We build industrial robots and sell them through dealers, who install them in small and medium machine shops. Those customers load lathes, mills and presses by hand with castings and billets that are too heavy to lift all day. They need a floor-mounted six-axis robot arm that serves several machines standing round it, two shifts a day, in air with oil mist and dust.

The arm stands on the dealer's pedestal, with four M20 anchors on a 440 mm square and two 12 mm dowels. Its controller is a separate cabinet, connected at the back. Grippers need two 6 mm air lines and twelve 24 V wires close to the wrist. After a four-week shutdown the arm must still know its position. If the control fails, something solid must stop the base, shoulder and elbow axes; parts spent in a full-speed crash may be replaced. A dealer's fitter must be able to change any motor on site without taking the links apart.

We have machining, gear cutting, sheet metal, welding, painting and assembly. Regional suppliers cast, forge, mould, extrude and heat-treat for us, and drive components come from catalogues.

| Need | Target or limit |
|---|---|
| Payload | 50 kg, centred up to 230 mm beyond the tool face |
| Reach to wrist centre | 2,100 mm nominal, to the nearest 10 mm |
| Working sector | full circle |
| Speed, three main axes | at least 120 deg/s |
| Speed, three wrist axes | at least 200 deg/s |
| Repeatability | 0.1 mm |
| Mass without controller | at most 600 kg |
| Feet | within a 600 mm square pedestal top |
| Tool interface | ISO 9409-1-100-6-M8 |
| Protection, surroundings | IP54, 0 to 40 C |
| Volume | 300 a year |
| Factory cost without controller | below EUR 16,000 |

---

**What the arm must hold up**

1. **Link lengths.** J1 to J2 is 200 mm forward, J2 to J3 875 mm, then 195 mm up and 1,005 mm along the forearm. Stretched out, that gives 200 + 875 + √(195² + 1,005²) = 2,099 mm to the wrist centre. The tool face is 195 mm further, so the payload's centre can lie 425 mm beyond the wrist centre and 2.32 m from J2.

2. **Static torque.** I estimate 99 kg for the upper arm, 79 for the elbow with its drives, 30 for the forearm and 16 for the wrist, all still to be weighed. At J2 the sum is (50×2.32 + 16×2.0 + 30×1.5 + 79×1.0 + 99×0.4)×9.81, about 3,060 N m.

| Axis | Needed to hold, N m | Rated / peak, N m | Drive |
|---|---|---|---|
| J1 | none, upright | 1,960 / 4,500 | 5 kW, about 1:105 |
| J2 | 3,060 | 3,480 / 7,500 | 5 kW, 1:171 |
| J3 | 1,170 | 1,470 / 3,200 | 3 kW, 1:121 |
| J4 | 220 | 250 / 560 | 1 kW, about 1:92 |
| J5 | 220 | 245 / 560 | 1 kW, 1:95 |
| J6 | small, load on axis | 155 / 330 | 1 kW, 1:57 |

J1 must accelerate about 650 kg m² at full stretch. Its peak torque brings that to 175 deg/s in roughly half a second, also an estimate.

**One arm, no balancer**

3. **Serial arm or parallel link.** A parallel link would keep the J3 drive off the elbow. That drive weighs 31 kg and costs 31×9.81×0.875 = 266 N m at J2, which J2 can carry. The link would add bearings and limit how far the forearm folds back. A balancer would add mass and cost to relieve a joint that already holds its load.

4. **One-sided upper arm.** A fork needs two aligned bearings at each end. A single beam bolts to the reducers' own bearings and leaves the other side free for the motors. The elbow brings the forearm back into the plane of the J1 axis, so with the wrist straight the 175 kg beyond the upper arm hang only 86 mm beside the J2 output face, a tilt of about 150 N m at rest. When J1 accelerates the stretched arm, most of its 4,500 N m peak tilts the J2 bearings too.

5. **Iron behind, aluminium ahead.** Base, turret, upper arm and elbow are ductile iron. At the same section, aluminium would bend about 2.4 times as much. The upper arm is a box with 10 mm walls, about 170 × 136 mm at mid-length; with its rounded and slanted corners taken off, J2's peak gives 7,500 N m / 220,000 mm³, about 34 MPa. Beyond J4, weight decides: J2's spare 420 N m is used up by 28 kg at 1.5 m. Hub, forearm and wrist body are therefore A356-T6.

**Turning a full circle with cables inside**

6. **Hollow J1 and J4.** A motor in line with J1 would push the leads outside, where a full turn winds them round the base. Instead a spur stage drives a hollow reducer, and twelve leads and air lines pass through a steel sleeve of 62 mm bore. J4 does the same with a 35 mm bore. The leads lie loose beyond a grommet, so that they twist over a length.

7. **Stops past 180 degrees.** A fixed peg and block would leave a dead sector as wide as both. At J1 a 32 mm peg pushes a swinging lever against one of two blocks, which stops the arm about 2 degrees beyond 180 either way. J4 uses a lug and a smaller lever. J2 and J3 land on polyurethane buffers.

**A wrist light enough to carry**

8. **Motor places.** Motors at the elbow would need concentric shafts and bevel gears through the space that the cables use. The J6 motor sits on the wrist in line with its reducer; its 3.4 kg cost about 63 N m at J2. The J5 motor lies across the forearm and drives by a toothed belt, 24:40. At J5's peak the belt pulls 560 / (57×0.85) / 0.0318 = 363 N, against 450 N allowed.

9. **J4 bearings.** The cantilever from the J4 reducer gives about 840 N m of static tilt. The chosen unit allows 1,764 N m. At J3's peak it nears 840×3,200/1,170 = 2,300 N m: the supplier must allow that briefly, or J2 and J3 need lower peaks.

10. **Forearm.** A round tube with 7 mm walls flows into a one-sided beam at J5. An R28 fillet eases the corner where the section changes.

**Joints that repeat**

11. **Reducers.** All six are cycloidal units with built-in output bearings. Each output's pilot centres its link; a diamond pin only sets the angle, so the two don't fight. Screws carry the torque by friction. At J2, six M16 at 100 kN and eighteen M10 at 40 kN, with friction 0.12, hold about 15 kN m against 7.5 at peak. J5 is tightest: six M8 at 24 kN hold 690 N m against 560. These preloads need class 10.9, not yet specified.

12. **J1 backlash.** 0.2 mm at the gear's 127.5 mm pitch radius, divided by 34.86, is 0.09 mm at full reach and 0.10 at the tool face. Moves that need the best repeatability should approach from one side.

**Keeping cost down at 300 a year**

13. **Shared drives.** J1 and J2 use the same 5 kW motor, J5 and J6 the same reducer, and J4 to J6 one 1 kW motor family. This serves the cost aim and keeps dealers' stocks small.

14. **Sand castings.** Die-casting tools can't be spread over 300 a year, and welded boxes need much fitting and stress relief. Eight sand castings use cheap patterns and allow cored rooms.

**Supply and sealing**

15. **Harness.** Two heavy connectors and two air unions sit on the rear plate. From the turret a 28 mm conduit passes the shoulder with slack, runs up inside the arm and ends just behind the J4 barrel. A forearm plate carries two air unions and a twelve-pin socket.

16. **Position memory.** Two 2.6 Ah cells feed the encoders at about 1 mA. One alone lasts 2,600 h, or 108 days. Nights off use another 2,920 h a year, so a change interval must be set. They sit on their own cover, so the plate with the power socket stays shut while they are changed.

17. **Covers.** Flat covers seal on 1.5 mm foam, squeezed to 1 mm on shims. Lip seals and O-rings close the gear rooms. The J5 motor is enclosed, so a bare 8 mm aluminium plate leads its heat into the forearm.

**Making**

- Eight castings: sand-cast, machined, painted with seats masked.
- Spur gears and pinions: 42CrMo4, turned, hobbed, teeth induction-hardened, bores ground.
- Sleeves, peg, pin and tool flange: turned; the stop levers are milled from flat bar.
- Plates, washers and brackets: laser-cut S235, bent where needed. The motor plate is aluminium.
- Gaskets: laser-cut foam.
- Backup board: an FR4 circuit board with soldered cell holders.
- Bought: motors, reducers, bearings, belt, pulleys, seals, connectors and fasteners.

**Assembly and service**

1. Fit the J1 gear and bearing to the centre gear at the bench, then the reducer and peg to the turret.
2. Lower the turret onto the base, screw the output from below and push in the sleeve.
3. Fit the J1 and J2 drives, then hoist the upper arm.
4. Build the elbow with its J3 and J4 drives and bolt it on.
5. Add hub, forearm and J5 drive, then wrist, J6 drive and flange.
6. Pull and clamp the harness, close the covers, grease, and set the zeros.

Each motor but J5's comes out with its pinion or input gear; J5's comes out through the opening under the side cover once belt and pulleys are off. The arm must be propped first, as the brake leaves with the motor.

**Check against the brief**

- Payload: holding torque met on every axis with the estimated masses; J2 and J4 have only about 14% spare, J5 11%. A tilt rating is known only for the J4 bearings, and J3's peak exceeds it; all six must be confirmed with the supplier.
- Reach: met, 2,099 mm. Full circle: met, ±180 degrees.
- Speed: gearing allows 135 deg/s on the slowest main axis and 240 on the slowest wrist axis. Lifting the stretched arm at 120 deg/s takes 3,060×2.09/0.85 = 7.5 kW; J2's 5 kW motor and the 5 kVA cabinet must be shown to give that briefly, or be larger. Loaded cycles to be tested.
- Repeatability: open. J1's backlash alone uses up the 0.1 mm unless moves approach from one side; the buyer is still to be asked, or the gears must mesh closer. Then to be tested.
- Mass: specified as 540 kg, to be weighed. Feet: met, 540 mm square.
- Pedestal, tool interface, air and 24 V wires: met, with four M20 on 440 mm, two 12 mm dowels, six M8 on 100 mm, two 6 mm unions and twelve pins.
- Position memory: met with fresh cells, 108 days against 28.
- Solid stops: fitted on J1 to J4 for weight plus drive peak; to be tested. A full-speed crash spends the peg or buffers. J1 then carries ½×650×3.05² = 3.0 kJ; what they absorb must be worked out. J5 and J6 have none and rely on the controller.
- Motor change: met, with the arm propped.
- IP54 and 40 C: to be tested, as is the life of twisting leads and conduit. Reducer, bearing and belt life at two shifts is still to be calculated.
- Cost: not costed; suppliers' quotes are needed first. Shared drives, sand castings and flat laser-cut plates serve it.

design.py (build123d, millimetres) builds the pieces and their assembly, and ends with product, the parts list, where each made piece names the folder of its shop programs. Its other words: bodies: what moves as one, the first standing still; joins: how the copies of a body hold; joints: a tree, each at 0 in the pose drawn; stops: copies that meet at the end of a range; couples: gears, screws, belts and cables; followers: pushed along until they touch; cables: drawn only; order: each copy with the way it comes from, and how far; show: about six seconds of the product at work; stands: false if it is held, hung or bolted down; mounted: what a wall, door or bench holds; pushed: stays until it is moved on; yearly: how many are made in a year; spec: the ratings, loads, sizes and flows of such a product; drives: what moves each axis; tools: tool points with their payload. Part 1 of 5:

FILE: design.py
"""A six-axis arm for 50 kg at 2,100 mm. The arm points to -x; the upper arm is on the near side, -y."""
import math
from dataclasses import dataclass
from functools import cache
from typing import NamedTuple

from build123d import *


# ---------------------------------------------------------------- axes
J2_X, J2_Z = -200, 520  # shoulder axis, ahead of J1 and above the floor
ARM_LENGTH = 875  # J2 to J3
J4_RISE = 195  # forearm axis above J3
FOREARM_LENGTH = 1005  # J3 to the wrist centre, along J4
FLANGE_DROP = 195  # wrist centre to the tool face
J3_Z = J2_Z + ARM_LENGTH
J4_Z = J3_Z + J4_RISE
J5_X = J2_X - FOREARM_LENGTH
J2_RANGE, J3_RANGE = [-90, 135], [-185, 75]
PAYLOAD, PAYLOAD_DROP = 50, 230  # kg, and how far its middle may lie beyond the tool face

# ---------------------------------------------------------------- shop sizes
STOCK = 3  # cast on wherever a face is machined
DRAFT = 1.5
LEAD = 0.8  # lead-in on every seat and spigot
FIT = 0.04  # off a pilot's diameter
PLAY = 0.2  # off a large milled spigot whose dowel takes up the rest
BEARING_GRIP, JOURNAL_GRIP = 0.015, 0.01  # off the seat of an outer ring, M7, and on the journal of an inner one, k5; C3 bearings keep their play
BEARING_SLIDE = 0.02  # on the seat of an outer ring that slides in with its shaft, H7
LIP_GRIP = 1.2  # a reducer's seal is this much smaller than the flange that it runs on
RUN = 0.06  # off the diameter of a shaft that turns or slides in
KEY_GRIP = 0.02  # a keyseat is this much narrower than its key, P9
PITCH = {3: 0.5, 4: 0.7, 5: 0.8, 6: 1, 8: 1.25, 10: 1.5, 12: 1.75, 16: 2}
CLEAR = {3: 3.4, 4: 4.5, 5: 5.5, 6: 6.6, 8: 9, 10: 11, 12: 13.5, 16: 17.5, 20: 22}
HEAD = {3: 5.5, 4: 7, 5: 8.5, 6: 10, 8: 13, 10: 16, 12: 18, 16: 24}  # ISO 4762
SOCKET = {3: 2.5, 4: 3, 5: 4, 6: 5, 8: 6, 10: 8, 12: 10, 16: 14}
SPOT = {4: 8, 5: 10, 6: 11, 8: 14, 10: 17.5, 12: 20, 16: 26}  # counterbores
DOWEL, DOWEL_LENGTH = 6, 16  # clocks each output flange
PIN_LAND, PIN_FLANK = 1, 30  # beside a reducer's pilot it is a diamond pin: width of its two lands, angle of its flanks
PIN_GRIP, PIN_SLIDE = 0.02, 0.01  # on its shank, r6, and off its head, g6
PLUG, PLUG_PITCH, PLUG_LENGTH = 10, 1, 8  # DIN 906 M10x1 grease plugs
O_CORD, O_SQUEEZED, O_GROOVE = 3, 2.4, 4  # O-rings: cord, as squeezed, width of the groove
THIN_CORD, THIN_SQUEEZED, THIN_GROOVE = 1.5, 1.2, 2  # those under the air unions and the user socket
GASKET_SHEET, GASKET_T, SHIM_GRIP = 1.5, 1, 0.3  # foam gaskets as cut, and as squeezed down to the shim at each screw; off the shim's hole
SHIM = {4: (4.1, 8, GASKET_T), 5: (5.1, 10, GASKET_T)}  # DIN 988: bore, outside, thickness
LOCK_WASHER = {4: (4.1, 7.6, 0.9), 5: (5.1, 9.2, 1.2), 8: (8.1, 14.8, 2)}  # DIN 127 B
SEALING_RING = {5: (5.2, 9, 1), 6: (6.2, 10, 1), 8: (8.2, 12, 1)}  # DIN 7603 A
LARGE_WASHER = {3: (3.2, 9, 0.8), 5: (5.3, 15, 1.2)}  # ISO 7093
WASHER, WASHER_SEAT = {8: (8.4, 16, 1.6), 10: (10.5, 20, 2)}, 17.5  # ISO 7089, 300 HV, under the screws that clamp aluminium: 175 MPa; the seat of an M8
CLINCH = (6.4, 0.9, 8.7, 2)  # M5 self-clinching nut: hole, shank, body, its height
JIG_TIP = 118  # of the drills that are used in a jig
MARK, MARK_LINE = (3, 1), (3, 1.2)  # zero marks, a drilled dot or a line: across, deep
LOCK_NUT = {3: (5.5, 2.4, 4), 4: (7, 3.2, 5), 5: (8, 4.7, 6.2)}  # ISO 10511: across flats, height of the hexagon, height


def polar(radius, angle, x=0, y=0):
    return x + radius * math.cos(math.radians(angle)), y + radius * math.sin(math.radians(angle))


def circle_of(pcd, count, start=0):
    return [polar(pcd / 2, start + 360 * k / count) for k in range(count)]


def around(radius, *angles):
    """Corners whose rounding follows a circle from angle to angle."""
    return [(*polar(radius / math.cos(math.radians(b - a) / 2), (a + b) / 2), radius) for a, b in zip(angles, angles[1:])]


def groups_of(pcd, middles, spread):
    return [polar(pcd / 2, middle + off) for middle in middles for off in spread]


def corners_of(half_x, half_y, x=0, y=0):
    return [(x + a * half_x, y + b * half_y) for a, b in ((1, 1), (-1, 1), (-1, -1), (1, -1))]


# ---------------------------------------------------------------- servo motors, with brake and absolute encoder
POWER_PLUG = (32, 38, 52, 66, 12)  # thread, barrel, mouth to elbow, elbow to tail, cable
ENCODER_PLUG = (24, 30, 52, 62, 7)
LOW_PLUG = (15, 19, 20, 36, 7)
WRIST_PLUG, SHORT_PLUG = (15, 19, 58, 7), (15, 19, 32, 7)  # straight: thread, barrel, length, cable


class Servo(NamedTuple):
    name: str
    grams: int
    flange: float  # square
    flange_t: float
    pilot: float
    pcd: float
    screw: int
    body: float  # across flats
    bevel: float  # off each corner of the body
    length: float  # flange face to the end of the brake housing
    cap: float  # encoder cap
    cap_length: float
    shaft: float
    shaft_length: float
    key: tuple  # DIN 6885 A: width, height, length, depth in the shaft
    end_screw: int
    power_at: float  # power socket above the flange face
    power_out: float  # and its shoulder from the axis
    end_plug: tuple = ()  # one plug for all leads, on the cap's end


LARGE = Servo("AC servo motor 180 frame, 5 kW, 380 V, 24 N m at 2000 rpm, up to 4000 rpm, oil seal, 24 V brake of 50 N m, 17-bit absolute encoder", 23000, 180, 18, 114.3, 200, 12, 160, 36, 272, 96, 58, 35, 65, (10, 8, 50, 5), 8, 210, 128)
MEDIUM = Servo("AC servo motor 130 frame, 3 kW, 380 V, 14.3 N m at 2000 rpm, up to 4000 rpm, oil seal, 24 V brake of 25 N m, 17-bit absolute encoder", 12000, 130, 12, 110, 145, 8, 122, 32, 196, 84, 44, 22, 58, (6, 6, 32, 3.5), 6, 160, 62)
SMALL = Servo("AC servo motor 80 frame, 1 kW, 380 V, 3.2 N m at 3000 rpm, up to 5000 rpm, oil seal, 24 V brake of 4 N m, 17-bit absolute encoder", 3400, 80, 8, 70, 90, 5, 80, 25, 120, 74, 28, 19, 35, (6, 6, 25, 3.5), 5, 0, 30)
SMALL_LONG = SMALL._replace(name=SMALL.name + ", long case, end socket", bevel=22, length=140, cap_length=24, end_plug=SHORT_PLUG)
SMALL_END = SMALL._replace(name=SMALL.name + ", end socket", end_plug=LOW_PLUG)
MOTOR_PILOT = 3  # height of every motor's pilot; the shaft's shoulder stands 1 beyond it
SHOULDER = MOTOR_PILOT + 1
SOCKET_LENGTH = 10  # threaded nose of a motor's socket
REAR_GLAND = (13, 14)  # grips the lead behind each socket on the forearm: diameter, length
ENCODER_OUT = 18  # encoder socket beyond the cap


# ---------------------------------------------------------------- cycloidal reducers; z runs from the mounting face toward the output
@dataclass(eq=False)
class Reducer:
    name: str
    grams: int
    ratio: float
    od: float
    flange_t: float
    nose: float
    nose_length: float
    output: float  # diameter of the output flange, which is its pilot
    output_at: float
    pilot: float
    rear: float  # length behind the mounting face
    case_screw: int
    case_spots: list
    output_spots: dict  # screw size: places
    dowel: tuple
    posts: float  # angle of the first of the carrier's three posts
    pinion: float  # outside of the input gear
    bore: float  # through the carrier
    face_ring: float  # bore of the O-ring between the output flange and its link


THIRDS = (90, 210, 330)
J1_GEAR = Reducer("hollow cycloidal reducer, 1960 N m, 1:34.86, 336 x 103", 52000, 34.86, 336, 83, 336, 83, 260, 91, 280, 12, 12, circle_of(308, 8), {16: groups_of(196, (30, 150, 270), (-20, 0, 20))}, polar(112, 210), 30, 100, 76, 100)
J2_GEAR = Reducer("cycloidal reducer, 3724 N m, 1:171, 316 x 125", 44000, 171, 316, 26, 272, 63, 246, 73, 276, 52, 12, circle_of(296, 16), {16: groups_of(166, THIRDS, (-10, 10)), 10: groups_of(220, THIRDS, (-32.5, -19.5, -6.5, 6.5, 19.5, 32.5))}, polar(104, 30), 90, 60, 62, 130)
J3_GEAR = Reducer("cycloidal reducer, 1600 N m, 1:121, 238 x 98", 19000, 121, 238, 20, 190, 58, 160, 66, 186, 32, 10, circle_of(220, 12), {12: groups_of(132, (30, 150, 270), (-16.5, 0, 16.5)) + circle_of(94, 3, 30)}, polar(64, 90), 30, 40, 42, 69)
J4_GEAR = Reducer("hollow cycloidal reducer, 490 N m, 1:32.54, 222 x 68, main bearings for 1764 N m of tilt", 14600, 32.54, 222, 14, 182, 45, 156, 56, 182, 12, 8, circle_of(208, 8, 37.5), {10: groups_of(104, THIRDS, (-24, 0, 24))}, polar(52, 30), 90, 58, 44, 56)
J6_GEAR = Reducer("cycloidal reducer, 245 N m, 1:57, 140 x 65", 4500, 57, 140, 18, 118, 41, 98, 46, 114, 19, 6, circle_of(129, 16), {8: circle_of(80, 6)}, polar(38, 90), 30, 30, 33, 56)
J5_GEAR = J6_GEAR
J2_JACKS = groups_of(296, (34, 214), (-22.5, 22.5))
INPUT_WALL = {J2_GEAR.name: 10, J3_GEAR.name: 16, J6_GEAR.name: 13}  # of an input gear, under the screw in its motor's shaft
RECESS = 4  # an output flange's pilot in its link

# ---------------------------------------------------------------- spur stages and cable sleeves of J1 and J4
class Stage(NamedTuple):
    module: float
    pinion_teeth: int
    gear_teeth: int
    angle: float  # where the motor stands round the axis
    width: float
    spigot: float  # the gear's bore
    flange: float  # on the reducer's centre gear
    flange_t: float
    flange_at: float  # its face behind the reducer's mounting face
    screw: int
    pcd: float
    web: float  # the gear's thickness under its screws
    dish: float  # the recess for their heads
    bearing: tuple  # bore, outside, width
    seal: tuple
    sleeve_bore: float
    hub: float  # the pinion's
    washer: tuple  # outside, thickness

    @property
    def distance(self):
        return self.module * (self.pinion_teeth + self.gear_teeth) / 2


J1_STAGE = Stage(2.5, 34, 102, 67.5, 20, 96, 132, 10, 26, 8, 114, 10, 220, (80, 100, 10), (70, 90, 10), 62, 56, (48, 5))
J4_STAGE = Stage(1.5, 25, 71, 150, 14, 56, 80, 7, 22, 4, 68, 9, 82, (50, 65, 7), (40, 62, 7), 35, 32, (27, 3))
BACKLASH = 0.04  # of the module, on each wheel: 0.09 mm at full reach
# The wheels are hobbed to size in tempered steel, which bears their 470 MPa at peak torque. Only the teeth are then induction-hardened, so the discs stay true; the flanks are not ground
J1_MOTOR_RING, J4_MOTOR_RING = 130, 56  # O-rings under the two motors: bores
GEAR_GAP = 3  # between a gear and the roof of its room
J1_SLEEVE = (104, 6, circle_of(88, 4, 45), 6, 191)  # flange, its thickness, holes, screw, length
J4_SLEEVE = (72, 4, circle_of(58, 4), 4, 130)
SLEEVE_NOSE, NOSE_ANGLE = {70: 2, 40: 1.5}, 20  # leads the seal's lip on, ISO 6194: off the radius of each track
SLEEVE_BELL, SLEEVE_EDGE = 3, 0.3  # radius of the mouth that the leads bend round; chamfer in the other
# A grommet in the housing beyond each sleeve's free end shuts it and grips the leads. From there they lie loose to a clip in the base, or to their glands in the forearm, and twist over 540 mm or more: 335 degrees a metre at most.
GROMMET_T, GROMMET_GRIP, GROMMET_COLLAR, SLEEVE_GAP = 15, 1, (3.5, 3), 3  # its collar: width, height; the bore for it is this much wider than the sleeve
# Where each lead lies in its sleeve, and its size. J1: power and encoder of J1, J2 and J3, the J4, J5 and J6 leads, the user lines and two air lines. J4: the last five.
J1_LANES = [(16, 16, 12), (3, 10, 7), (-16, 14, 12), (-3, 22, 7), (-7, -23, 9), (5, -24, 7), (16, -18, 7), (-17, -16, 7), (-6, -10, 7), (5, -10, 6), (13, -2, 6), (24, -3, 6)]
HARNESS, CLIP_LANES = 32, [(-6, 7.5), (3, 5), (9.5, -1.5), (2.5, 12), (0, -5.5), (-11, -6), (9.5, 8), (-6, -11), (6.5, -10.5), (0.5, -13), (-6.5, -1.5), (-13, 1)]  # J1's leads, bundled in the base's clip
J4_LANES = [(*spot, d) for spot, d in zip(circle_of(20, 5, 36), (7, 6, 6, 6, 7))]
RELIEF = (2, 0.3)  # for the grinding wheel at a sleeve's shoulder: width, depth

# ---------------------------------------------------------------- base
BASE_HALF, BASE_CORNER = 270, 45
FOOT_HEIGHT, PLATE_TOP = 8, 29
BASE_PLATE = [(BASE_HALF, BASE_HALF, BASE_CORNER), (-BASE_HALF, BASE_HALF, BASE_CORNER), (-BASE_HALF, 192, 20), (-250, 150, 40)]  # the far half
FOOT = [(BASE_HALF, BASE_HALF, BASE_CORNER), (144, BASE_HALF), (172, 196, 20), (BASE_HALF, 196)]
ANCHOR, ANCHOR_HALF, ANCHOR_SEAT, ANCHOR_SPOT = 20, 220, 25, 44  # four M20 on a 440 square
FLOOR_DOWELS = [(170, 250), (170, -250)]  # 12 H7
BASE_TOP = 158
BASE_CONE = [(0, 20), (220, 20), (184, 76, 150), (174, 137, 7), (141, 138), (140, BASE_TOP + STOCK), (0, BASE_TOP + STOCK)]
BASE_CEILING = 128
BASE_ROOM = [(0, 0), (190, 0), (190, 36, 10), (168, 76, 100), (160, BASE_CEILING - STOCK, 16), (0, BASE_CEILING - STOCK)]
FOOT_RIB = [(130, 104, 116), (235, 72, 59), (334, 38, 27)]  # along the diagonal: radius, half width, height
FOOT_POCKET, RIB_WALL, RIB_ROOM_END = 31, 14, 252  # the ribs are hollow up to this radius
BOX_END, BOX_TOP = 368, 194
BOX_PLAN = [(110, 120), (205, 120, 30), (252, 147, 30), (BOX_END + STOCK, 147)]  # the far half
BOX_ROOM = [(100, 90), (208, 106, 20), (256, 131, 20), (BOX_END - 14, 131, 8)]
BOX_WALL = 11
BOX_FRONT = [(161, 137), (186, BOX_TOP)]  # the slope, which clears the drum and its screws by 5
BOX_RIB = (264, 16, 153)  # across the roof, under the stop blocks: x, thickness, underside
BOX_MIDDLE = 101
BOX_WINDOW = (232, 136)
PLATE_SIZE, PLATE_T = (280, 180), 3
PLATE_SCREWS = corners_of(130, 80) + [(0, 80), (0, -80)]
FLOOR_PLATE, FLOOR_PLATE_T, FLOOR_SCREWS, FLOOR_SEAT = 424, 2, circle_of(406, 6, 30), 11
BASE_EARTH = polar(100, -30)  # in the ceiling, seen from below
BASE_POST = polar(110, 68)  # likewise: it carries the harness's clip
BASE_PLUG_Z, BASE_PLUG_Y = 142, -139
J1_ZERO = (205, 95)  # at zero a pin drops through the deck into the roof of the box

# ---------------------------------------------------------------- swing stops: the peg or lug pushes a lever over until it meets a block
class Lever(NamedTuple):
    length: float
    hub: float  # radius
    tip: float  # radius
    t: float
    pin: tuple  # journal, its length, thread, length below the lever, head, head height
    block: tuple  # the corner that stops it: ahead of the pivot, to the side


J1_LEVER = Lever(92, 20, 12, 28, (24, 20, 10, 22, 30, 7), (36, 34))
J4_LEVER = Lever(54, 14, 8, 22, (12, 16, 10, 9, 18, 9), (16, 29))  # at full swing its tip still meets the flat of the lug
J1_PIVOT, J1_PIVOT_Z = 298, 204
PIVOT_BOSS, PIN_SINK = (22, 150), 10  # inside the box: radius, underside; the seat of the pin's screw
STOP_BLOCK = (40, 34, 230)  # length, width, top
PEG_AT, PEG, PEG_LENGTH, PEG_SEAT = -211, 32, 43, 251
PEG_SUNK, PEG_SCREW, PEG_SINK = 30, 8, 10  # in the turret; the screw that holds it up, and its seat
J4_PIVOT, J4_PIVOT_Z, J4_PIVOT_THREAD = -212, 72, 16

# ---------------------------------------------------------------- turret
J1_SEAT = 245
DECK, DECK_UNDER, DECK_TOP = 237, 288, 311
TURRET_DRUM = [(0, J1_SEAT - STOCK), (168, J1_SEAT - STOCK), (170, DECK_UNDER + 4), (0, DECK_UNDER + 4)]
DECK_NOSE, DECK_CHEEKS = 249, ((76, 24), (-116, 40))  # the corners of its nose: y, radius
J2_SEAT, J2_RIM, J2_MOTOR_Y = -13, -51, 84
J2_RING = [(0, -J2_MOTOR_Y - STOCK), (152, -J2_MOTOR_Y - STOCK), (175, -72, 16), (176, 44), (169, -J2_RIM), (0, -J2_RIM)]  # radius, distance toward the viewer
J2_ROOM_END = 46
WALL_NEAR, WALL_STEP, WALL_FAR, BUTTRESS_FAR = -42, -12, 18, 60
BUTTRESS = [(-322, 394), (-245, 326, 16), (-245, 300), (-100, 300), (-100, 425)]
FLARE = [(WALL_NEAR, 440), (WALL_NEAR, DECK_TOP + 8, 44), (-112, DECK_TOP - 4), (-200, DECK_TOP - 4), (-200, 440)]  # y, z
GUSSET = [(-130, 300), (226, 300), (226, 392, 110), (88, 512, 10), (-130, 512)]
GUSSET_RIB = [(-130, 480), (110, 480), (84, 512), (-92, 656), (-130, 600)]
CABLE_WINDOW = [(-23, DECK_TOP), (108, DECK_TOP, 20), (140, 350, 26), (8, 480, 14), (-23, 440, 20)]
SMALL_WINDOW = [(-212, DECK_TOP, 10), (-72, DECK_TOP, 4), (-72, 374, 15), (-160, 338, 60)]
CABLE_WELL, CABLE_WELL_TOP, SEAL_BOSS_TOP = 48, 420, 336
J1_MOTOR_Z, MOTOR_PAD, MOTOR_LAND, PINION_BULGE = 338, 186, 160, 62
PAD_X, PAD_Y, PAD_WIDTH, PAD_Z, PAD_HOLES = 102, -246, 40, (265, 326), (276, 315)  # transport pads, M12
FAR_PAD_Y = 256  # the second pair, so that forks or slings take the robot on both sides of its weight
PEG_BOSS = 25
LIMITER_BOSS = (172, 196, 15)  # takes a limiter where a cell narrows J2: radius, angle, its own radius
J2_STOPS, J2_STOP = ((-3, 190), (246, 220)), (52, 34, -104)  # where the arm's buffers land: angle, radius; length, thickness, y
ZERO_PLATE, ZERO_AT, ZERO_SCREWS = (40, 16, 2), (-238, 348), [(-5, 0), (11, 0)]
DECK_CLAMP = (24, -140, 315)
DECK_CLIPS = [(182, 56, 90, 12), (182, 30, 90, 7), (-52, 196, 180, 12), (-78, 150, 180, 7)]  # on the J1 and J2 leads: x, y, way to the screw, cable
J1_PLUG_AT = (169, 22.5, 272)  # between two case screws: radius, angle, height

# ---------------------------------------------------------------- upper arm, from J2; rows: height, half width, inner y, outer y, outer corner
ARM_PARTING, ARM_WALL, ARM_EDGE = -150, 10, 20
ARM_ROWS = [(12, 133, -122, -290, 84), (116, 120, -124, -288, 66), (236, 104, -124, -278, 46), (356, 91, -124, -267, 35), (486, 85, -122, -258, 30), (616, 85, -120, -253, 28), (746, 88, -120, -250, 28), (868, 93, -120, -248, 28)]
J2_BOSS, J2_CUP, J2_FLOOR = 137.5, 128, -136
J3_BOSS, J3_CUP, J3_FLOOR = 97, 88, -143
J2_SLANT = [(-150, -170), (200, -314)]  # height, y
J3_SCOOP = [(1000, -156), (838, -157, 150), (700, -266)]
FLOOR_BOSS, FLOOR_RIB, FLOOR_RISE = 50, 11, 9
J2_GREASE_ROOM, J3_GREASE_ROOM = (58, 34), (30, 22)  # radius, depth
ARM_PLUGS, PLUG_BOSS = [polar(84, 248), polar(28, 150)], (13, 7)  # the lower one's boss: radius, height
GREASE_WAY = (6, 14, 14)  # from the J2 room to its plug: bore, depth at the room's wall, fall in degrees
ARM_RELIEF = [1, 2, 3, 10, 33, 58, 46, 3]  # off the inner rear corner of each row, for the conduit when J3 folds back
J2_BUFFER, J3_BUFFER, OVERRUN = (50, 25, 10, 15), (30, 12, 8, 8), 0.5  # polyurethane, 92 Shore A: across, height, stud, its length; degrees
STRIKER_FOOT = (176, 60, 200, -112)  # spreads the J2 striker's load over the wall: width, length, height, y
ARM_CLAMP_Z, ARM_CLAMP_Y, ARM_CLAMP_HEADS = 176, -268, -289

# ---------------------------------------------------------------- elbow housing, from J3
J3_SEAT, J3_RIM, J3_MOTOR_Y, J3_ROOM_END = -34, -64, 52, 6
J3_RING = [(0, -J3_MOTOR_Y - STOCK), (92, -J3_MOTOR_Y - STOCK), (129, -34, 30), (130.5, 0), (129, 59), (126, -J3_RIM), (0, -J3_RIM)]
J4_SEAT, J4_MOTOR_X, BARREL_END, BARREL = -235, -178, -150, 116
WEB_SIDE = [(-222, 104, 30), (-104, -74), (0, 0), (70, 106), (BARREL_END, 253, 20), (BARREL_END, 330), (-222, 330)]  # x, z
WEB_LEAN = 12  # of the web's flanks, which are tangent to the barrel
WEB_FRONT = [(y, J4_RISE + z, *r) for y, z, *r in around(BARREL, -WEB_LEAN, 90, 180 + WEB_LEAN) + [polar(BARREL / math.cos(math.radians(68)), 90 + side * (158 + WEB_LEAN)) for side in (1, -1)]]  # y, z
WEB_ANGLE = 135  # the link's direction
WEB_PLAN = [(-20, -56), (135, -56, 60), (262, -124), (440, -124), (440, 124), (282, 124), (135, 36, 60), (-20, 36)]  # along the link, y
WEB_POCKET, WEB_POCKET_FLOOR = [(-168, 56, 12), (-140, 18, 10), (-62, 134, 6), (-168, 134, 12)], -42
TROUGH, TROUGH_FLOOR, BARREL_POCKET = [(BARREL_END - 1, -88), (0, -36), (30, -36), (30, 140), (BARREL_END - 1, 140)], 150, 104  # x, y
J3_STOPS, J3_STOP = (118, 177), (119, 145, 40, -97)  # angles; from and to radius, width, y
TOP_PADS, TOP_PAD = [(-186, 36), (-186, -36)], (36, 22, 314)
SIDE_PAD, SIDE_PAD_Y = (-168, 206, 30, 44), -120  # x, z, length, height
GROMMET_BOSS = (27, -160)  # radius, x
STOP_HOUSE = (-228, -178, 40, 46)  # from x, to x, half width, underside
ZERO_TAB = (24, 14, 121)  # length, width, radius

# ---------------------------------------------------------------- forearm hub, from the J4 reducer's mounting face
HUB_FRONT, HUB_WEB, HUB_PARTING = 80, 72, 22
HUB_SKIRT = (224, 2, 24)  # bored to clear the reducer's flange and screws: across, from, to
HUB_SHAPE = [(109, HUB_SKIRT[1]), (BARREL - 0.5, HUB_SKIRT[1]), (BARREL, HUB_PARTING), (BARREL - 0.6, 45, 4), (108, 51, 3), (107, HUB_FRONT + STOCK, 2), (0, HUB_FRONT + STOCK),
             (0, J4_GEAR.output_at - RECESS), (84, J4_GEAR.output_at - RECESS, 6), (96, 47, 4), (97, 21, 3), (108.5, 21, 3)]
HUB_GALLERY, HUB_WAY, HUB_PLUG_AT = (50, 9), 7, (107, 135, 64)  # J4's grease outlet: a room round the sleeve, the way from it; radius, angle and level of the plug
HUB_POCKET, HUB_RING = 144, 158  # and the bore of the O-ring under the forearm
LUG = (24, 20, 140)  # length, width, radius
FOREARM_PCD, FOREARM_GROUPS, FOREARM_SPREAD = 188, (0, 90, 180, 270), (-24, 0, 24)
FOREARM_SCREWS, FOREARM_DOWEL = groups_of(FOREARM_PCD, FOREARM_GROUPS, FOREARM_SPREAD), polar(FOREARM_PCD / 2, 45)

# ---------------------------------------------------------------- forearm, from the wrist centre
FOREARM_END = FOREARM_LENGTH + J4_SEAT - HUB_FRONT
FOREARM_FLANGE, FOREARM_FLANGE_T, FOREARM_SPIGOT, FOREARM_MOUTH = 206, 12, 5, 126
FOREARM_WALL = 7
SCREW_POCKET = (20, 4)  # milled behind the flange for each washer: length, corner
# x; the tube's half height and its depth on the far side; the flat side's half height and its depth toward the viewer
FOREARM_ROWS = [(156, 50, 24, 47, 118), (165, 56, 42, 52, 119), (180, 63, 56, 55, 120), (205, 71, 69, 57, 122), (242, 76, 76, 57, 125), (286, 76, 76, 55, 126), (330, 74.5, 74.5, 51, 126), (373, 73, 73, 47, 126),
                (416, 72, 72, 43, 126), (460, 72, 72, 40, 115), (504, 73, 73, 37, 94), (547, 75.5, 75.5, 35, 74), (590, 79, 79, 33, 62), (634, 83, 83, 32, 56), (654, 84.3, 84.3, 32, 55), (680, 85.5, 85.5, 32, 54)]
SECTION_ANGLES = [*range(0, 120, 15), *range(120, 181, 4)]
J5_SEAT, J5_RIM, J5_HOUSING, J5_WALL = -108, -56, 83, -128
BEAM_INNER, COVER_SEAT = -75, -142
COVER_LENGTH, COVER_FRONT, COVER_REAR, COVER_LAND = 228, 74, 58, 12  # between its round ends, their radii
SERVICE_SEAT = -128
SERVICE_PLATE = [(309, -38, 8), (428, -28, 7), (428, 28, 7), (309, 38, 8)]
SERVICE_WINDOW = [(325, -25, 8), (412, -17, 8), (412, 17, 8), (325, 25, 8)]
SERVICE_SCREWS = [(317, 29), (317, -29), (421, 21), (421, -21)]
SERVICE_AIR, SERVICE_SOCKET = [(339, 13), (339, -13)], (389, 0)
FOREARM_BOSS = (310, 16, 80)  # x, radius, height
COVER_TOP, COVER_WALL, COVER_FOOT, COVER_SLOPE, COVER_SCREW_X = -172, 4, 5, 15, (44, 160)
BELT_FLOOR, J5_MOTOR_Y, MOTOR_PLATE_T = -114, -118, 8
BEAM_BLEND, BEAM_BLEND_HALF = 28, 53  # the fillet from the beam's inner face to the tube's nose: radius, half height
BEAM_POCKET, BEAM_POCKET_FLOOR = (118, 44, 84), -84  # x, length, height
J5_BEARING, J5_SEAL, BEARING_SCREWS = (17, 35, 10), (22, 30, 4), circle_of(42, 3, 60)
NOSE_BEARING, NOSE_SHOULDER = (15, 32, 9), 19  # the input shaft's second bearing, in the reducer's carrier
LEAD_SOCKET_AT, LEAD_SOCKET = (300, 79), (16, 1.5, 8, 3.5)  # for the J6 lead: x, y on the far side; thread, pitch, length, collar
J5_PLUG_AT, PORT_X = (-131, -72), 12.5  # J5's grease inlet: y, z; the wrist's ports lie between two case screws

# ---------------------------------------------------------------- J5 belt, HTD 5M
BELT_PITCH, BELT_TEETH, BELT_WIDTH, BELT_Y = 5, 116, 15, -155
BELT_BACK, BELT_LAND, BELT_TOOTH = 1.168, 0.572, [(0.58, 1.942), (1.069, 1.608), (1.436, 0.969), (1.8, 0)]
MOTOR_TEETH, INPUT_TEETH = 24, 40
MOTOR_PULLEY_R, INPUT_PULLEY_R = (teeth * BELT_PITCH / (2 * math.pi) for teeth in (MOTOR_TEETH, INPUT_TEETH))
BELT_FREE = BELT_TEETH * BELT_PITCH - math.pi * (MOTOR_PULLEY_R + INPUT_PULLEY_R)
J5_MOTOR_X = (BELT_FREE + math.sqrt(BELT_FREE**2 - 8 * (INPUT_PULLEY_R - MOTOR_PULLEY_R) ** 2)) / 4
PULLEY_FACE, PULLEY_FLANGE, PULLEY_GROOVE = 17, 1.5, (2.16, 3.25, 3.05, 1.48)
INPUT_END, INPUT_KEY = -158, (5, 5, 14, 3)  # 76 MPa on the steel pulley at peak torque
MOTOR_PLATE = [(-62, -41, 4), (61, -41, 40), (61, 41, 40), (-62, 41, 4)]
MOTOR_PLATE_SCREWS, MOTOR_SLOT, MOTOR_SLIDE = [(-52, 30), (-52, -30), (51, 0)], 5.8, 2

# ---------------------------------------------------------------- wrist body and tool flange, from the wrist centre
J6_SEAT, J6_MOTOR_Z, J6_ROOM_END, WRIST_RIM = -122, -68, -100, -45
WRIST_BARREL = [(0, J6_SEAT - STOCK), (71, J6_SEAT - STOCK), (71, -92, 60), (62, WRIST_RIM), (0, WRIST_RIM)]
WRIST_DISC, WRIST_DISC_Y, WRIST_NECK_Y = 59, -43, -53
WRIST_NECK, WRIST_NECK_BLEND = [(1 - WRIST_DISC, 0), (-44, -84), (44, -84), (WRIST_DISC - 1, 0)], 12  # x, z; its fillet to the disc
WRIST_GUSSET = [(-50, 17), (-50, -20), (-45, -60), (24, -60), (24, WRIST_RIM - 2), (WRIST_DISC_Y - 0.5, -6, 40), (WRIST_DISC_Y - 0.5, 17)]  # y, z; it runs out into the disc
WRIST_GUSSET_X, WRIST_SINK_ABOVE = (44, 58), 12  # the counterbores of two output screws start in the gussets
MOTOR_POCKET, OUTPUT_SINK = 84, 10
J5_GALLERY, J5_OUTLET_Y, J6_PLUG_Z = (24, 14), -51, -98  # grease: a room over the J5 output and the way from it; the J6 inlet
GUARD, GUARD_T, GUARD_LOW, GUARD_NOTCH, GUARD_SCREWS = 88, 2, -44, (61, 14), [(48, 22), (-48, 22)]
FLANGE, FLANGE_RECESS, FLANGE_PCD, FLANGE_PIN = 125, (63, 8), 100, 8  # ISO 9409-1-100-6-M8
FLANGE_SINK, FLANGE_MARK = 12, 22  # the zero mark, above the tool face
WRIST_POST, WRIST_POST_Y = (5, 30, 8), 52  # carries the clip of the J6 lead, and a second one that of the harness: thread, length, stud
WRIST_CLIP_TURN = 60  # towards the J5 axis, so that the lead twists there more than it bends
WRIST_FLAT = [(WRIST_NECK_Y, 0), (WRIST_NECK_Y - 1, -94, 6), (-80, -104), (-80, 0)]  # y, z

# ---------------------------------------------------------------- conduit and its clamps
CONDUIT, SADDLE = 28, 27  # a saddle squeezes the conduit
CLIP_BAND, CLIP_T, CLIP_LEGS, CLIP_BEND, CLIP_LINER = 12, 0.8, 1.8, 1.5, 1.5  # P-clips
CLIP_SCREW, CLIP_RUBBER = {7: 12, 12: 13.5, HARNESS: 24}, {7: (4.4, 278), 12: (5.9, 289), HARNESS: (8, 308)}  # from the cable to the screw; the liner's straight run and its arc
SADDLE_SPAN, SADDLE_WIDTH, SADDLE_T = 52, 16, 1.5
BRACKET_T, BRACKET_BEND = 3, 3
BRACKET_FOOT, BRACKET_SCREWS = (76, -4, -28), [(27, -15), (-27, -15)]  # width, from and to height, from J3
BRACKET_DECK, BRACKET_END, BRACKET_SADDLES = -183, -98, (-48, -86)
ELBOW_BRACKET, ELBOW_BRACKET_T = [(-186, 178, 4), (-150, 170, 6), (-104, 164, 8), (-126, 246, 8), (-152, 224, 6), (-186, 224, 4)], 5
ELBOW_BRACKET_SCREWS, ELBOW_CLAMP, ELBOW_CLAMP_TILT = [(-172, 216), (-172, 192)], (-126, 204), 16

# ---------------------------------------------------------------- what the rear plate carries
POWER_SOCKET, SIGNAL_SOCKET = ((140, 43, 29), (-48, -26)), ((93, 43, 29), (-68, 44))  # sizes 24B and 10B: length, width, height; place
SOCKET_CUTOUT, SOCKET_SCREW_IN = (28, 8), (5, 5.5)  # cut-out and studs, in from the housing's ends and sides
BASE_AIR = [(72, -50), (98, -50)]
AIR_FITTING, AIR_THREAD, AIR_TUBE = 17, 14, 6  # bulkhead union: hexagon, M14x1, tube
AIR_COLLAR, AIR_RING, AIR_NUT = 21, 15, 4  # its collar, the bore of its O-ring, the height of its nut
EARTH_STUDS = [(34, -56), (50, -56)]
HATCH, HATCH_AT, HATCH_WINDOW, HATCH_STUDS = (86, 108), (73, 20), (62, 88), corners_of(37, 40)  # the cells come out on a cover of their own
BOARD, BOARD_T, BOARD_HOLES, BOARD_STANDOFF = (84, 58), 1.6, corners_of(37, 24), 10
CELLS_AT, CELL_HOLDER, CELL = (16, -3), (58, 17, 12), (14.3, 50.3)
HOLDER_HOLES = [(side * 23.2, y - side * 6) for y in CELLS_AT for side in (1, -1)]
BOARD_PLUG_AT = (0, -22)
USER_SOCKET, USER_BORE, USER_RING, USER_STUDS = 35, 24, 26, corners_of(13, 13)


# ================================================================ planes and sketches
def top(z, x=0, y=0):
    return Plane((x, y, z), (1, 0, 0), (0, 0, 1))


def under(z, x=0, y=0):
    return Plane((x, y, z), (1, 0, 0), (0, 0, -1))


def near(y, x=0, z=0):
    return Plane((x, y, z), (1, 0, 0), (0, -1, 0))


def far(y, x=0, z=0):
    return Plane((x, y, z), (1, 0, 0), (0, 1, 0))


def fore(x, y=0, z=0):
    return Plane((x, y, z), (0, -1, 0), (-1, 0, 0))


def aft(x, y=0, z=0):
    return Plane((x, y, z), (0, 1, 0), (1, 0, 0))


def on(plane, spot=(0, 0), up=0, spin=0):
    """The plane moved to a spot on it, lifted and spun."""
    return Plane(plane.from_local_coords((*spot, up)), plane.x_dir.rotate(Axis((0, 0, 0), plane.z_dir), spin), plane.z_dir)


def radial(plane, radius, angle, level=0):
    """Looks outward from the plane's normal."""
    return Plane(plane.from_local_coords((*polar(radius, angle), level)), plane.z_dir, on(plane, spin=angle).x_dir)


def flip(plane):
    return Plane(plane.origin, plane.x_dir, -plane.z_dir)


def mirrored(spots):
    """The same spots, seen from the other side."""
    return [(x, -y, *rest) for x, y, *rest in spots]


def both_halves(half):
    return half + mirrored(half)[::-1]


def outline(points):
    """A face from corners (x, y), or (x, y, radius) where a corner is rounded."""
    corners, ends, edges = [Vector(*p[:2]) for p in points], [], []
    for k, (corner, point) in enumerate(zip(corners, points)):
        back, ahead = (corners[k - 1] - corner).normalized(), (corners[(k + 1) % len(points)] - corner).normalized()
        radius, half = point[2] if len(point) > 2 else 0, math.acos(max(-1, back.dot(ahead))) / 2
        leg = radius / math.tan(half)
        ends.append((corner + back * leg, corner + (back + ahead).normalized() * (radius / math.sin(half) - radius) if radius else None, corner + ahead * leg))
    for k, (start, middle, end) in enumerate(ends):
        if middle:
            edges.append(Edge.make_three_point_arc(start, middle, end))
        if (ends[(k + 1) % len(ends)][0] - end).length > 1e-6:
            edges.append(Edge.make_line(end, ends[(k + 1) % len(ends)][0]))
    face = Face(Wire(edges))
    return face if face.normal_at().Z > 0 else Face(Wire([edge.reversed() for edge in edges[::-1]]))


def oblong(length, width, radius=0, x=0, y=0):
    return outline([(*corner, radius) for corner in corners_of(length / 2, width / 2, x, y)])


def disc(radius, x=0, y=0):
    return Face(Wire.make_circle(radius, top(0, x, y)))


def stadium(length, first, second):
    """Two circles on the x axis and their tangents."""
    angle = math.degrees(math.acos((first - second) / length))
    a, b, c, d = polar(first, angle), polar(first, -angle), polar(second, -angle, length), polar(second, angle, length)
    return Face(Wire([Edge.make_three_point_arc(a, (-first, 0), b), Edge.make_line(b, c), Edge.make_three_point_arc(c, (length + second, 0), d), Edge.make_line(d, a)]))


def spun(plane, profile):
    """A profile of (radius, height) revolved about the plane's normal."""
    return plane * Solid.revolve(Plane.XZ * outline(profile), 360, Axis.Z)


def rod(plane, diameter, low, high):
    return Solid.make_cylinder(diameter / 2, high - low, plane.offset(low))


def ring(plane, bore, diameter, low, high, edge=0):
    a, b = bore / 2, diameter / 2
    if not edge:
        return spun(plane, [(a, low), (b, low), (b, high), (a, high)])
    return spun(plane, [(a, low + edge), (a + edge, low), (b - edge, low), (b, low + edge), (b, high - edge), (b - edge, high), (a + edge, high), (a, high - edge)])


def slab(plane, sketch, high, draft=0, edge=0, foot=0):
    """A sketch raised from the plane, with draft, its top edge and its foot edge rounded."""
    solid = Solid.extrude_taper(sketch, (0, 0, high), draft) if draft else Solid.extrude(sketch, (0, 0, high))
    for radius, level in ((edge, high), (foot, 0)):
        if radius:
            solid = solid.fillet(radius, solid.edges().filter_by_position(Axis.Z, level - 0.01, level + 0.01).filter_by(Plane.XY))
    return plane * solid


def cut(*solids):
    add(list(solids), mode=Mode.SUBTRACT)


def blend(solid, radius, mode=Mode.ADD, where=lambda point: True):
    """Joins the solid to the piece that is being built, or cuts it out, and rounds the seam."""
    add(solid, mode=mode)
    fillet([edge for edge in edges(Select.NEW) if where(edge @ 0.5)], radius)


# ================================================================ machined features
class Holes(NamedTuple):
    """Drilled, reamed, tapped or counterbored from a face; above: cast metal that the tool meets first."""
    face: Plane
    spots: list
    d: float
    depth: float
    kind: str = "drill"
    through: bool = True
    above: float = 0
    pitch: float = 0
    way: float = 0  # the tap's drill goes on to this depth
    tip: float = 140  # the drill's

    @property
    def lead(self):
        return self.pitch or PITCH[self.d]

    @property
    def drill(self):
        return round(self.d - self.lead + 0.01, 1) if self.kind == "tap" else self.d - 0.2 if self.kind == "ream" else self.d

    @property
    def drilled(self):
        return self.way or self.depth + (0 if self.through else 3 * self.lead if self.kind == "tap" else 2 if self.kind == "ream" else 0)

    def solids(self):
        wide, core, high = self.d / 2, self.drill / 2, self.above + 0.01
        profile = [(0, high), (wide, high), (wide, -self.depth)]
        if self.drilled > self.depth:
            profile += [(core, -self.depth), (core, -self.drilled)]
        point = 0 if self.through or self.kind == "spot" else core / math.tan(math.radians(self.tip / 2))
        return [spun(on(self.face, spot), profile + [(0, -self.drilled - point)]) for spot in self.spots]


class Bore(NamedTuple):
    """A round seat with a lead-in; cast: the hole that the casting brings."""
    face: Plane
    d: float
    depth: float
    cast: float = 0
    lead: float = LEAD
    above: float = 0
    fits: bool = False  # bored to size though it has no lead-in

    def solids(self):
        r = self.d / 2
        mouth = [(r + self.lead, 0.01), (r + self.lead, 0), (r, -self.lead)] if self.lead else [(r, self.above + 0.01)]
        return [spun(self.face, [(0, mouth[0][1]), *mouth, (r, -self.depth), (0, -self.depth)])]


class Facing(NamedTuple):
    """A round face, cleared to the given height; inside it a hole (cast) or a spigot that stays."""
    face: Plane
    d: float
    cast: float = 0
    high: float = STOCK + 1
    spigot: tuple = ()  # diameter, height

    def solids(self):
        if not self.spigot:
            return [rod(self.face, self.d, 0, self.high)]
        r, h = self.spigot[0] / 2, self.spigot[1]
        return [spun(self.face, [(r, 0), (self.d / 2, 0), (self.d / 2, self.high), (0, self.high), (0, h), (r - LEAD, h), (r, h - LEAD)])]


class Patch(NamedTuple):
    """A square-cornered face or pocket, with the cutter's radius in its corners."""
    face: Plane
    length: float
    width: float
    high: float = STOCK + 1
    corner: float = 10

    def solids(self):
        return [slab(self.face, oblong(self.length, self.width, self.corner), self.high)]


class Groove(NamedTuple):
    """Takes an O-ring of this bore in a flat face."""
    face: Plane
    bore: float
    depth: float = O_SQUEEZED

    def solids(self):
        return [ring(self.face, self.bore + O_CORD - O_GROOVE, self.bore + O_CORD + O_GROOVE, -self.depth, 0.01)]


def taps(face, spots, size, depth, through=False, above=0):
    return Holes(face, spots, size, depth, "tap", through, above)


def clears(face, spots, size, depth, above=0):
    return Holes(face, spots, CLEAR[size], depth, above=above)


def sinks(face, spots, size, depth):
    """Counterbores whose floor is the face."""
    return Holes(face.offset(depth), spots, SPOT[size], depth, "spot", False)


def dowels(face, spots, depth=DOWEL_LENGTH / 2, d=DOWEL):
    return Holes(face, spots, d, depth, "ream", False)


def grease_port(face, depth, above=0, through=True):
    """A plug's thread and the way behind it."""
    return Holes(face, [(0, 0)], PLUG, PLUG_LENGTH + 2, "tap", through, above, PLUG_PITCH, depth)


def zero_mark(face, tip=JIG_TIP):
    return Holes(face, [(0, 0)], *MARK, through=False, above=1, tip=tip)


def mark_line(face, length):
    """A groove along the face's x, over a zero tab."""
    wide, deep = MARK_LINE
    return face * slab(aft(-length), outline([(0, -deep), (wide, deep), (-wide, deep)]), 2 * length)


def sleeve_ring_seat(face, stage):
    """For the O-ring round a cable sleeve, which the face of its flange squeezes."""
    return Bore(face, stage.seal[0] + 2 * O_GROOVE, O_SQUEEZED, lead=0)


def clip_screw(plane, d):
    """The seat of the screw of a P-clip that stands on the plane."""
    return on(plane, (CLIP_SCREW[d], 0))


def machine(features):
    """Takes the features off the piece that is being built: faces, then seats, then holes."""
    for kinds in ((Facing, Patch), (Bore,), (Groove, Holes)):
        if solids := [solid for feature in features if isinstance(feature, kinds) for solid in feature.solids()]:
            cut(*solids)


def motor_spots(servo):
    return circle_of(servo.pcd, 4, 45)


def motor_seat(face, servo, depth, cast=0):
    """A motor's pilot bore and its four threads."""
    return [Bore(face, servo.pilot, MOTOR_PILOT + 1, cast), taps(face, motor_spots(servo), servo.screw, depth)]


def output_seat(case, gear, heads):
    """The recess, groove, dowel and screw holes of the link on a reducer's output; heads: where they bear, from the case's mounting face."""
    floor = flip(case.offset(gear.output_at))
    holes = [clears(floor, mirrored(spots), size, heads - gear.output_at + STOCK) for size, spots in gear.output_spots.items()]
    return [Bore(floor.offset(RECESS), gear.output, RECESS), Groove(floor, gear.face_ring), dowels(floor, mirrored([gear.dowel])), *holes]


# ---------------------------------------------------------------- where reducers and motors sit, each in the frame of the link that carries it
J1_CASE, J2_CASE, J3_CASE = under(J1_SEAT), near(J2_SEAT, J2_X, J2_Z), near(J3_SEAT)
J4_CASE, J5_CASE, J6_CASE = fore(J4_SEAT, 0, J4_RISE), far(J5_SEAT), under(J6_SEAT)
J1_MOTOR = on(top(J1_MOTOR_Z), polar(J1_STAGE.distance, J1_STAGE.angle))
J2_MOTOR, J3_MOTOR = far(J2_MOTOR_Y, J2_X, J2_Z), on(far(J3_MOTOR_Y), spin=180)
J4_MOTOR = on(aft(J4_MOTOR_X, 0, J4_RISE), polar(J4_STAGE.distance, 180 - J4_STAGE.angle), spin=270 - J4_STAGE.angle)
J5_MOTOR, J6_MOTOR = far(J5_MOTOR_Y, J5_MOTOR_X), top(J6_MOTOR_Z)
J2_SEAL, J3_SEAL, J6_SEAL = (60, 80, 8), (40, 62, 7), (30, 47, 7)


def gear_roof(stage):
    """The roof of a spur stage's room, behind the reducer's mounting face."""
    return stage.flange_at + stage.width + GEAR_GAP


def seal_seat(motor, seal, wall):
    """The lip seal under a motor that drives a reducer in line, and the hole through the wall."""
    floor = motor.offset(-MOTOR_PILOT - 1)
    return [Bore(floor, seal[1], seal[2] + 3, seal[0] - 2), Bore(floor.offset(-seal[2] - 3), seal[0] + 4, wall - MOTOR_PILOT - seal[2] - 3, seal[0] - 2, 0)]


def stage_seats(case, gear, stage, through):
    """Pilot, gear room, and the seats of bearing, seal and grommet behind a hollow reducer."""
    roof, room = gear_roof(stage), stage.module * (stage.gear_teeth + 2) + 8
    bearing, seal, core = stage.bearing, stage.seal, stage.seal[0] - 4
    return [Bore(case, gear.pilot, gear.rear + 1, room - 2 * STOCK), Bore(case.offset(-gear.rear - 1), room, roof - gear.rear - 1, room - 2 * STOCK, 0),
            Bore(case.offset(-roof), bearing[1] + BEARING_SLIDE, bearing[2], core), Bore(case.offset(-roof - bearing[2]), seal[1], seal[2] + 2, core, LEAD / 2),
            Bore(case.offset(-roof - bearing[2] - seal[2] - 2), seal[0] + SLEEVE_GAP, through - roof - bearing[2] - seal[2] - 1, core, 0), taps(case, gear.case_spots, gear.case_screw, 1.75 * gear.case_screw)]


# ================================================================ castings: each has a skin, the rooms that cores leave in it, and what is machined
REAR_FACE = aft(BOX_END, 0, BOX_MIDDLE)
BASE_PLUG = near(BASE_PLUG_Y, 0, BASE_PLUG_Z)


def connector_box():
    (x0, z0), (x1, z1) = BOX_FRONT
    with BuildPart() as box:
        add(slab(top(FOOT_HEIGHT), outline(both_halves(BOX_PLAN[:-1] + [(BOX_END + 30, BOX_PLAN[-1][1])])), BOX_TOP - FOOT_HEIGHT, 1.2, 6))
        blend(slab(near(200), outline([(0, z0 - 6), (x0, z0 - 6), (x1 + 3, z1 + 6), (0, z1 + 6)]), 400), 5, Mode.SUBTRACT)
        cut(slab(aft(BOX_END + STOCK), oblong(400, 600), 50))
    return box.part


def rib_section(angle, radius, half, high, low):
    way = Plane((0, 0, 0), (*polar(1, angle + 90), 0), (*polar(1, angle), 0))
    return way.offset(radius) * outline([(-half, low), (half, low), (half - high / 7, high, 6), (high / 7 - half, high, 6)])

@cache
def base_skin():
    with BuildPart() as base:
        add(slab(top(FOOT_HEIGHT), outline(both_halves(BASE_PLATE)), PLATE_TOP - FOOT_HEIGHT, 2, 5))
        for x, y in corners_of(1, 1):  # foot pads
            add(slab(under(FOOT_HEIGHT), outline([(x * a, y * b, *r) for a, b, *r in FOOT]), FOOT_HEIGHT + STOCK, 2))
        blend(spun(top(0), BASE_CONE), 16)
        for angle in (135, 225):  # ribs to the front feet, hollowed for the anchors
            blend(loft([rib_section(angle, *row, 14) for row in FOOT_RIB], mode=Mode.PRIVATE), 10)
            pocket = on(top(ANCHOR_SEAT + STOCK - 1), polar(ANCHOR_HALF * math.sqrt(2), angle), spin=angle)
            loft([pocket.offset(h) * stadium(60, FOOT_POCKET + h / 8, FOOT_POCKET + h / 8 + 6) for h in (0, 70)], ruled=True, mode=Mode.SUBTRACT)
        blend(connector_box(), 10, where=lambda p: PLATE_TOP - 1 < p.Z < BASE_CEILING + 2)
        length, width, high = STOP_BLOCK
        for side in (1, -1):
            add(slab(top(BOX_TOP - 2), oblong(length + 2, width + 2, 4, J1_PIVOT - J1_LEVER.block[0] + length / 2, side * (J1_LEVER.block[1] - STOCK + 1 + width / 2)), high - BOX_TOP + 2, DRAFT, 2))
        add(slab(top(BOX_TOP - 2), disc(J1_LEVER.hub, J1_PIVOT), J1_PIVOT_Z + STOCK - BOX_TOP + 2, 5))
    return base.part


@cache
def base_rooms():
    with BuildPart() as rooms:
        add(spun(top(0), BASE_ROOM))
        add(rod(top(0), J1_STAGE.seal[0] - 2 * STOCK, 100, BASE_TOP + 20))
        for angle in (135, 225):
            (r0, half0, high0), (_, half1, high1) = FOOT_RIB[:2]
            loft([rib_section(angle, r, half - RIB_WALL, high - RIB_WALL - 3, FLOOR_SEAT + RIB_WALL) for r, half, high in ((r0, half0, high0), (RIB_ROOM_END, half1 - 6, high1 - 6))])
        box = slab(top(FOOT_HEIGHT + BOX_WALL + 2), outline(both_halves(BOX_ROOM)), BOX_TOP - FOOT_HEIGHT - 2 * BOX_WALL - 2, 0, 6, 6)
        (x0, z0), (x1, z1) = BOX_FRONT
        add(box - slab(near(200), outline([(0, z0 - 20), (x0 + 8, z0 - 20), (x1 + 18, z1 + 6), (0, z1 + 6)]), 400))
        add(slab(REAR_FACE.offset(-30), oblong(*BOX_WINDOW, 14), 50))
        cut(slab(under(BOX_TOP), disc(PIVOT_BOSS[0], J1_PIVOT), BOX_TOP - PIVOT_BOSS[1], 0, 4), slab(under(BASE_TOP, 0, BASE_PLUG_Y - 16), oblong(40, 50, 8), 46))  # metal round the lever's pin and the grease plug
        cut(*(slab(top(0), disc(9, x, y), FLOOR_SEAT + 18, 0, 3) for x, y in FLOOR_SCREWS))  # and over the floor plate's threads
        x, thick, low = BOX_RIB
        cut(slab(under(BOX_TOP, x + thick / 2), oblong(thick, 2 * BOX_PLAN[-1][1]), BOX_TOP - low, 0, 4))
    return rooms.part


def base_features():
    anchors, seat = corners_of(ANCHOR_HALF, ANCHOR_HALF), J1_SEAT - BASE_CEILING
    (_, _, spots, screw, _), (pin, _, pin_screw, seated, _, _) = J1_SLEEVE, J1_LEVER.pin
    return [*(Patch(under(0, x, y), 140, 100) for x, y in corners_of(207, 233)), clears(under(0), anchors, ANCHOR, ANCHOR_SEAT + STOCK + 1), dowels(under(0), FLOOR_DOWELS, 16, 12),
            Bore(under(FOOT_HEIGHT), FLOOR_PLATE + 4, FLOOR_SEAT - FOOT_HEIGHT, 2 * BASE_ROOM[1][0], 0), taps(under(FLOOR_SEAT), FLOOR_SCREWS, 5, 9),
            Facing(under(BASE_CEILING), 240, 64), taps(under(BASE_CEILING), spots, screw, 12), sleeve_ring_seat(under(BASE_CEILING), J1_STAGE), taps(under(BASE_CEILING), [BASE_EARTH, BASE_POST], 5, 9),
            Facing(top(BASE_TOP), 296, 64), *output_seat(J1_CASE, J1_GEAR, seat), Bore(top(BASE_TOP - RECESS), J1_GEAR.bore, 18, 64, 0), Bore(top(BASE_TOP - RECESS - 18), J1_STAGE.seal[0], 9, 64, 0),
            *(Facing(top(ANCHOR_SEAT, x, y), ANCHOR_SPOT, 0, 8) for x, y in anchors),
            Patch(top(J1_PIVOT_Z, J1_PIVOT - 12), 84, 2 * J1_LEVER.block[1], STOP_BLOCK[2] - J1_PIVOT_Z + 1), Bore(top(J1_PIVOT_Z, J1_PIVOT), pin, seated), taps(top(J1_PIVOT_Z - seated), [(J1_PIVOT, 0)], pin_screw, 19),
            Patch(REAR_FACE, 320, 216), taps(REAR_FACE, PLATE_SCREWS, 5, 9), Facing(BASE_PLUG, 26, 0, 44), grease_port(BASE_PLUG, -BASE_PLUG_Y - 34), dowels(top(BOX_TOP), [J1_ZERO], 5)]


@cache
def make_base():
    with BuildPart() as base:
        add(base_skin())
        cut(base_rooms())
        machine(base_features())
    return base.part


ZERO_SEAT = near(J2_RIM, *ZERO_AT)
J1_PLUG = Plane((*polar(*J1_PLUG_AT[:2]), J1_PLUG_AT[2]), (0, 0, 1), (*polar(1, J1_PLUG_AT[1]), 0))
CLIP_SEATS = [(on(top(DECK_TOP), (x, y), spin=way), d) for x, y, way, d in DECK_CLIPS]
J2_PLUG = on(far(J2_MOTOR_Y, J2_X, J2_Z), (0, -106))


def deck_outline():
    """A circle, drawn out along its tangents to a nose under the shoulder."""
    left, right = (math.degrees(math.atan2(abs(y), -DECK_NOSE) - math.acos(DECK / math.hypot(y, DECK_NOSE))) for y, _ in DECK_CHEEKS)
    return outline(around(DECK, -right, 0, left) + [(-DECK_NOSE, *corner) for corner in DECK_CHEEKS])


def buttress():
    with BuildPart() as part:
        add(slab(near(BUTTRESS_FAR), outline(BUTTRESS), BUTTRESS_FAR - FLARE[2][0], 0, 0, 12))
        blend(slab(aft(-400), outline(FLARE), 400), 12, Mode.SUBTRACT, lambda p: p.X < -240 and p.Z < BUTTRESS[0][1])
    return part.part


def j2_stops():
    """A lug beside the gusset's ledge, and a wedge on the deck's nose."""
    (rear, rear_at), (front, front_at), (length, thick, y) = *J2_STOPS, J2_STOP
    lug = slab(on(near(WALL_STEP, J2_X, J2_Z), spin=rear), oblong(length, thick, 4, rear_at, -thick / 2), WALL_STEP - y, 0, 3)
    high, low = (polar(front_at + way * length / 2, front, J2_X, J2_Z) for way in (-1, 1))
    wedge = [(*high, 4), (*low, 4), (J2_X, DECK_UNDER + 4), (J2_X, DECK_TOP - 4)]
    return lug, slab(near(WALL_NEAR + 10), outline(wedge), WALL_NEAR + 10 - y, 0, 2, 2)


def pad_side(y):
    """Of a transport pad that ends at y."""
    (low, high), way = PAD_Z, math.copysign(1, y)
    return outline([(y + way * STOCK, low), (y - way * 26, low, 10), (way * 110, low + 6), (way * 110, DECK_TOP - 4), (y - way * 76, DECK_TOP - 4), (y - way * 30, high, 20), (y + way * STOCK, high)])


@cache
def turret_skin():
    with BuildPart() as turret:
        add(slab(top(DECK_UNDER), deck_outline(), DECK_TOP - DECK_UNDER, 0, 6, 3))
        blend(spun(top(0), TURRET_DRUM), 10)
        add(buttress())
        add(spun(near(0, J2_X, J2_Z), J2_RING))
        blend(slab(near(WALL_FAR), outline(GUSSET), WALL_FAR - WALL_NEAR, 0, 5, 5), 8, where=lambda p: p.Z < DECK_TOP + 1 and p.X > -95)
        add(slab(near(WALL_FAR - 1), outline(GUSSET_RIB), WALL_FAR - WALL_STEP - 1, 0, 4, 4))
        blend(slab(near(100), outline(CABLE_WINDOW), 220), 4, Mode.SUBTRACT, lambda p: p.Y < WALL_NEAR + 2 and p.Z > DECK_TOP + 2)
        cut(slab(near(100), outline(SMALL_WINDOW), 220), slab(top(DECK_TOP), disc(CABLE_WELL), CABLE_WELL_TOP - DECK_TOP, 0, 20))
        add(slab(top(DECK_TOP - 4), disc(CABLE_WELL + 6), SEAL_BOSS_TOP - DECK_TOP + 4, 0, 3))
        pad = on(J1_MOTOR, up=DECK_UNDER - J1_MOTOR_Z)
        add(slab(pad, oblong(MOTOR_PAD + 2, MOTOR_PAD + 2, 26), J1_MOTOR_Z - 1.5 - DECK_UNDER, DRAFT, 3))
        add(slab(J1_MOTOR.offset(-3), oblong(MOTOR_LAND, MOTOR_LAND, 10), 3 + STOCK))
        blend(slab(flip(pad.offset(4)), disc(PINION_BULGE + 2), DECK_UNDER - J1_SEAT + STOCK + 4, DRAFT), 6, where=lambda p: p.Z > J1_SEAT)
        for x in (PAD_X, -PAD_X):  # transport pads
            blend(slab(aft(x - PAD_WIDTH / 2), pad_side(PAD_Y), PAD_WIDTH, 0, 2, 2), 4)
            add(slab(aft(x - PAD_WIDTH / 2), pad_side(FAR_PAD_Y), PAD_WIDTH, 0, 2, 2))
        add(list(j2_stops()))
        add(slab(on(under(DECK_UNDER + 2), (PEG_AT, 0)), stadium(50, PEG_BOSS + 1, PEG_BOSS + 9), DECK_UNDER + 2 - PEG_SEAT + STOCK, DRAFT))
        radius, angle, size = LIMITER_BOSS
        add(slab(on(near(-10, J2_X, J2_Z), polar(radius, angle)), disc(size - 5), -10 - J2_RIM - 0.5) + slab(on(near(-30, J2_X, J2_Z), polar(radius, angle)), disc(size), -30 - J2_RIM - 0.5, 0, 2, 4))
        add(slab(ZERO_SEAT.offset(-14), oblong(ZERO_PLATE[0] + 4, ZERO_PLATE[1] + 2, 3), 14 + 1))
        x, y, z = DECK_CLAMP
        add(slab(top(DECK_TOP - 2, x, y), oblong(SADDLE_SPAN + 26, SADDLE_WIDTH + 14, 8), z + STOCK - DECK_TOP + 2, 10))
    return turret.part
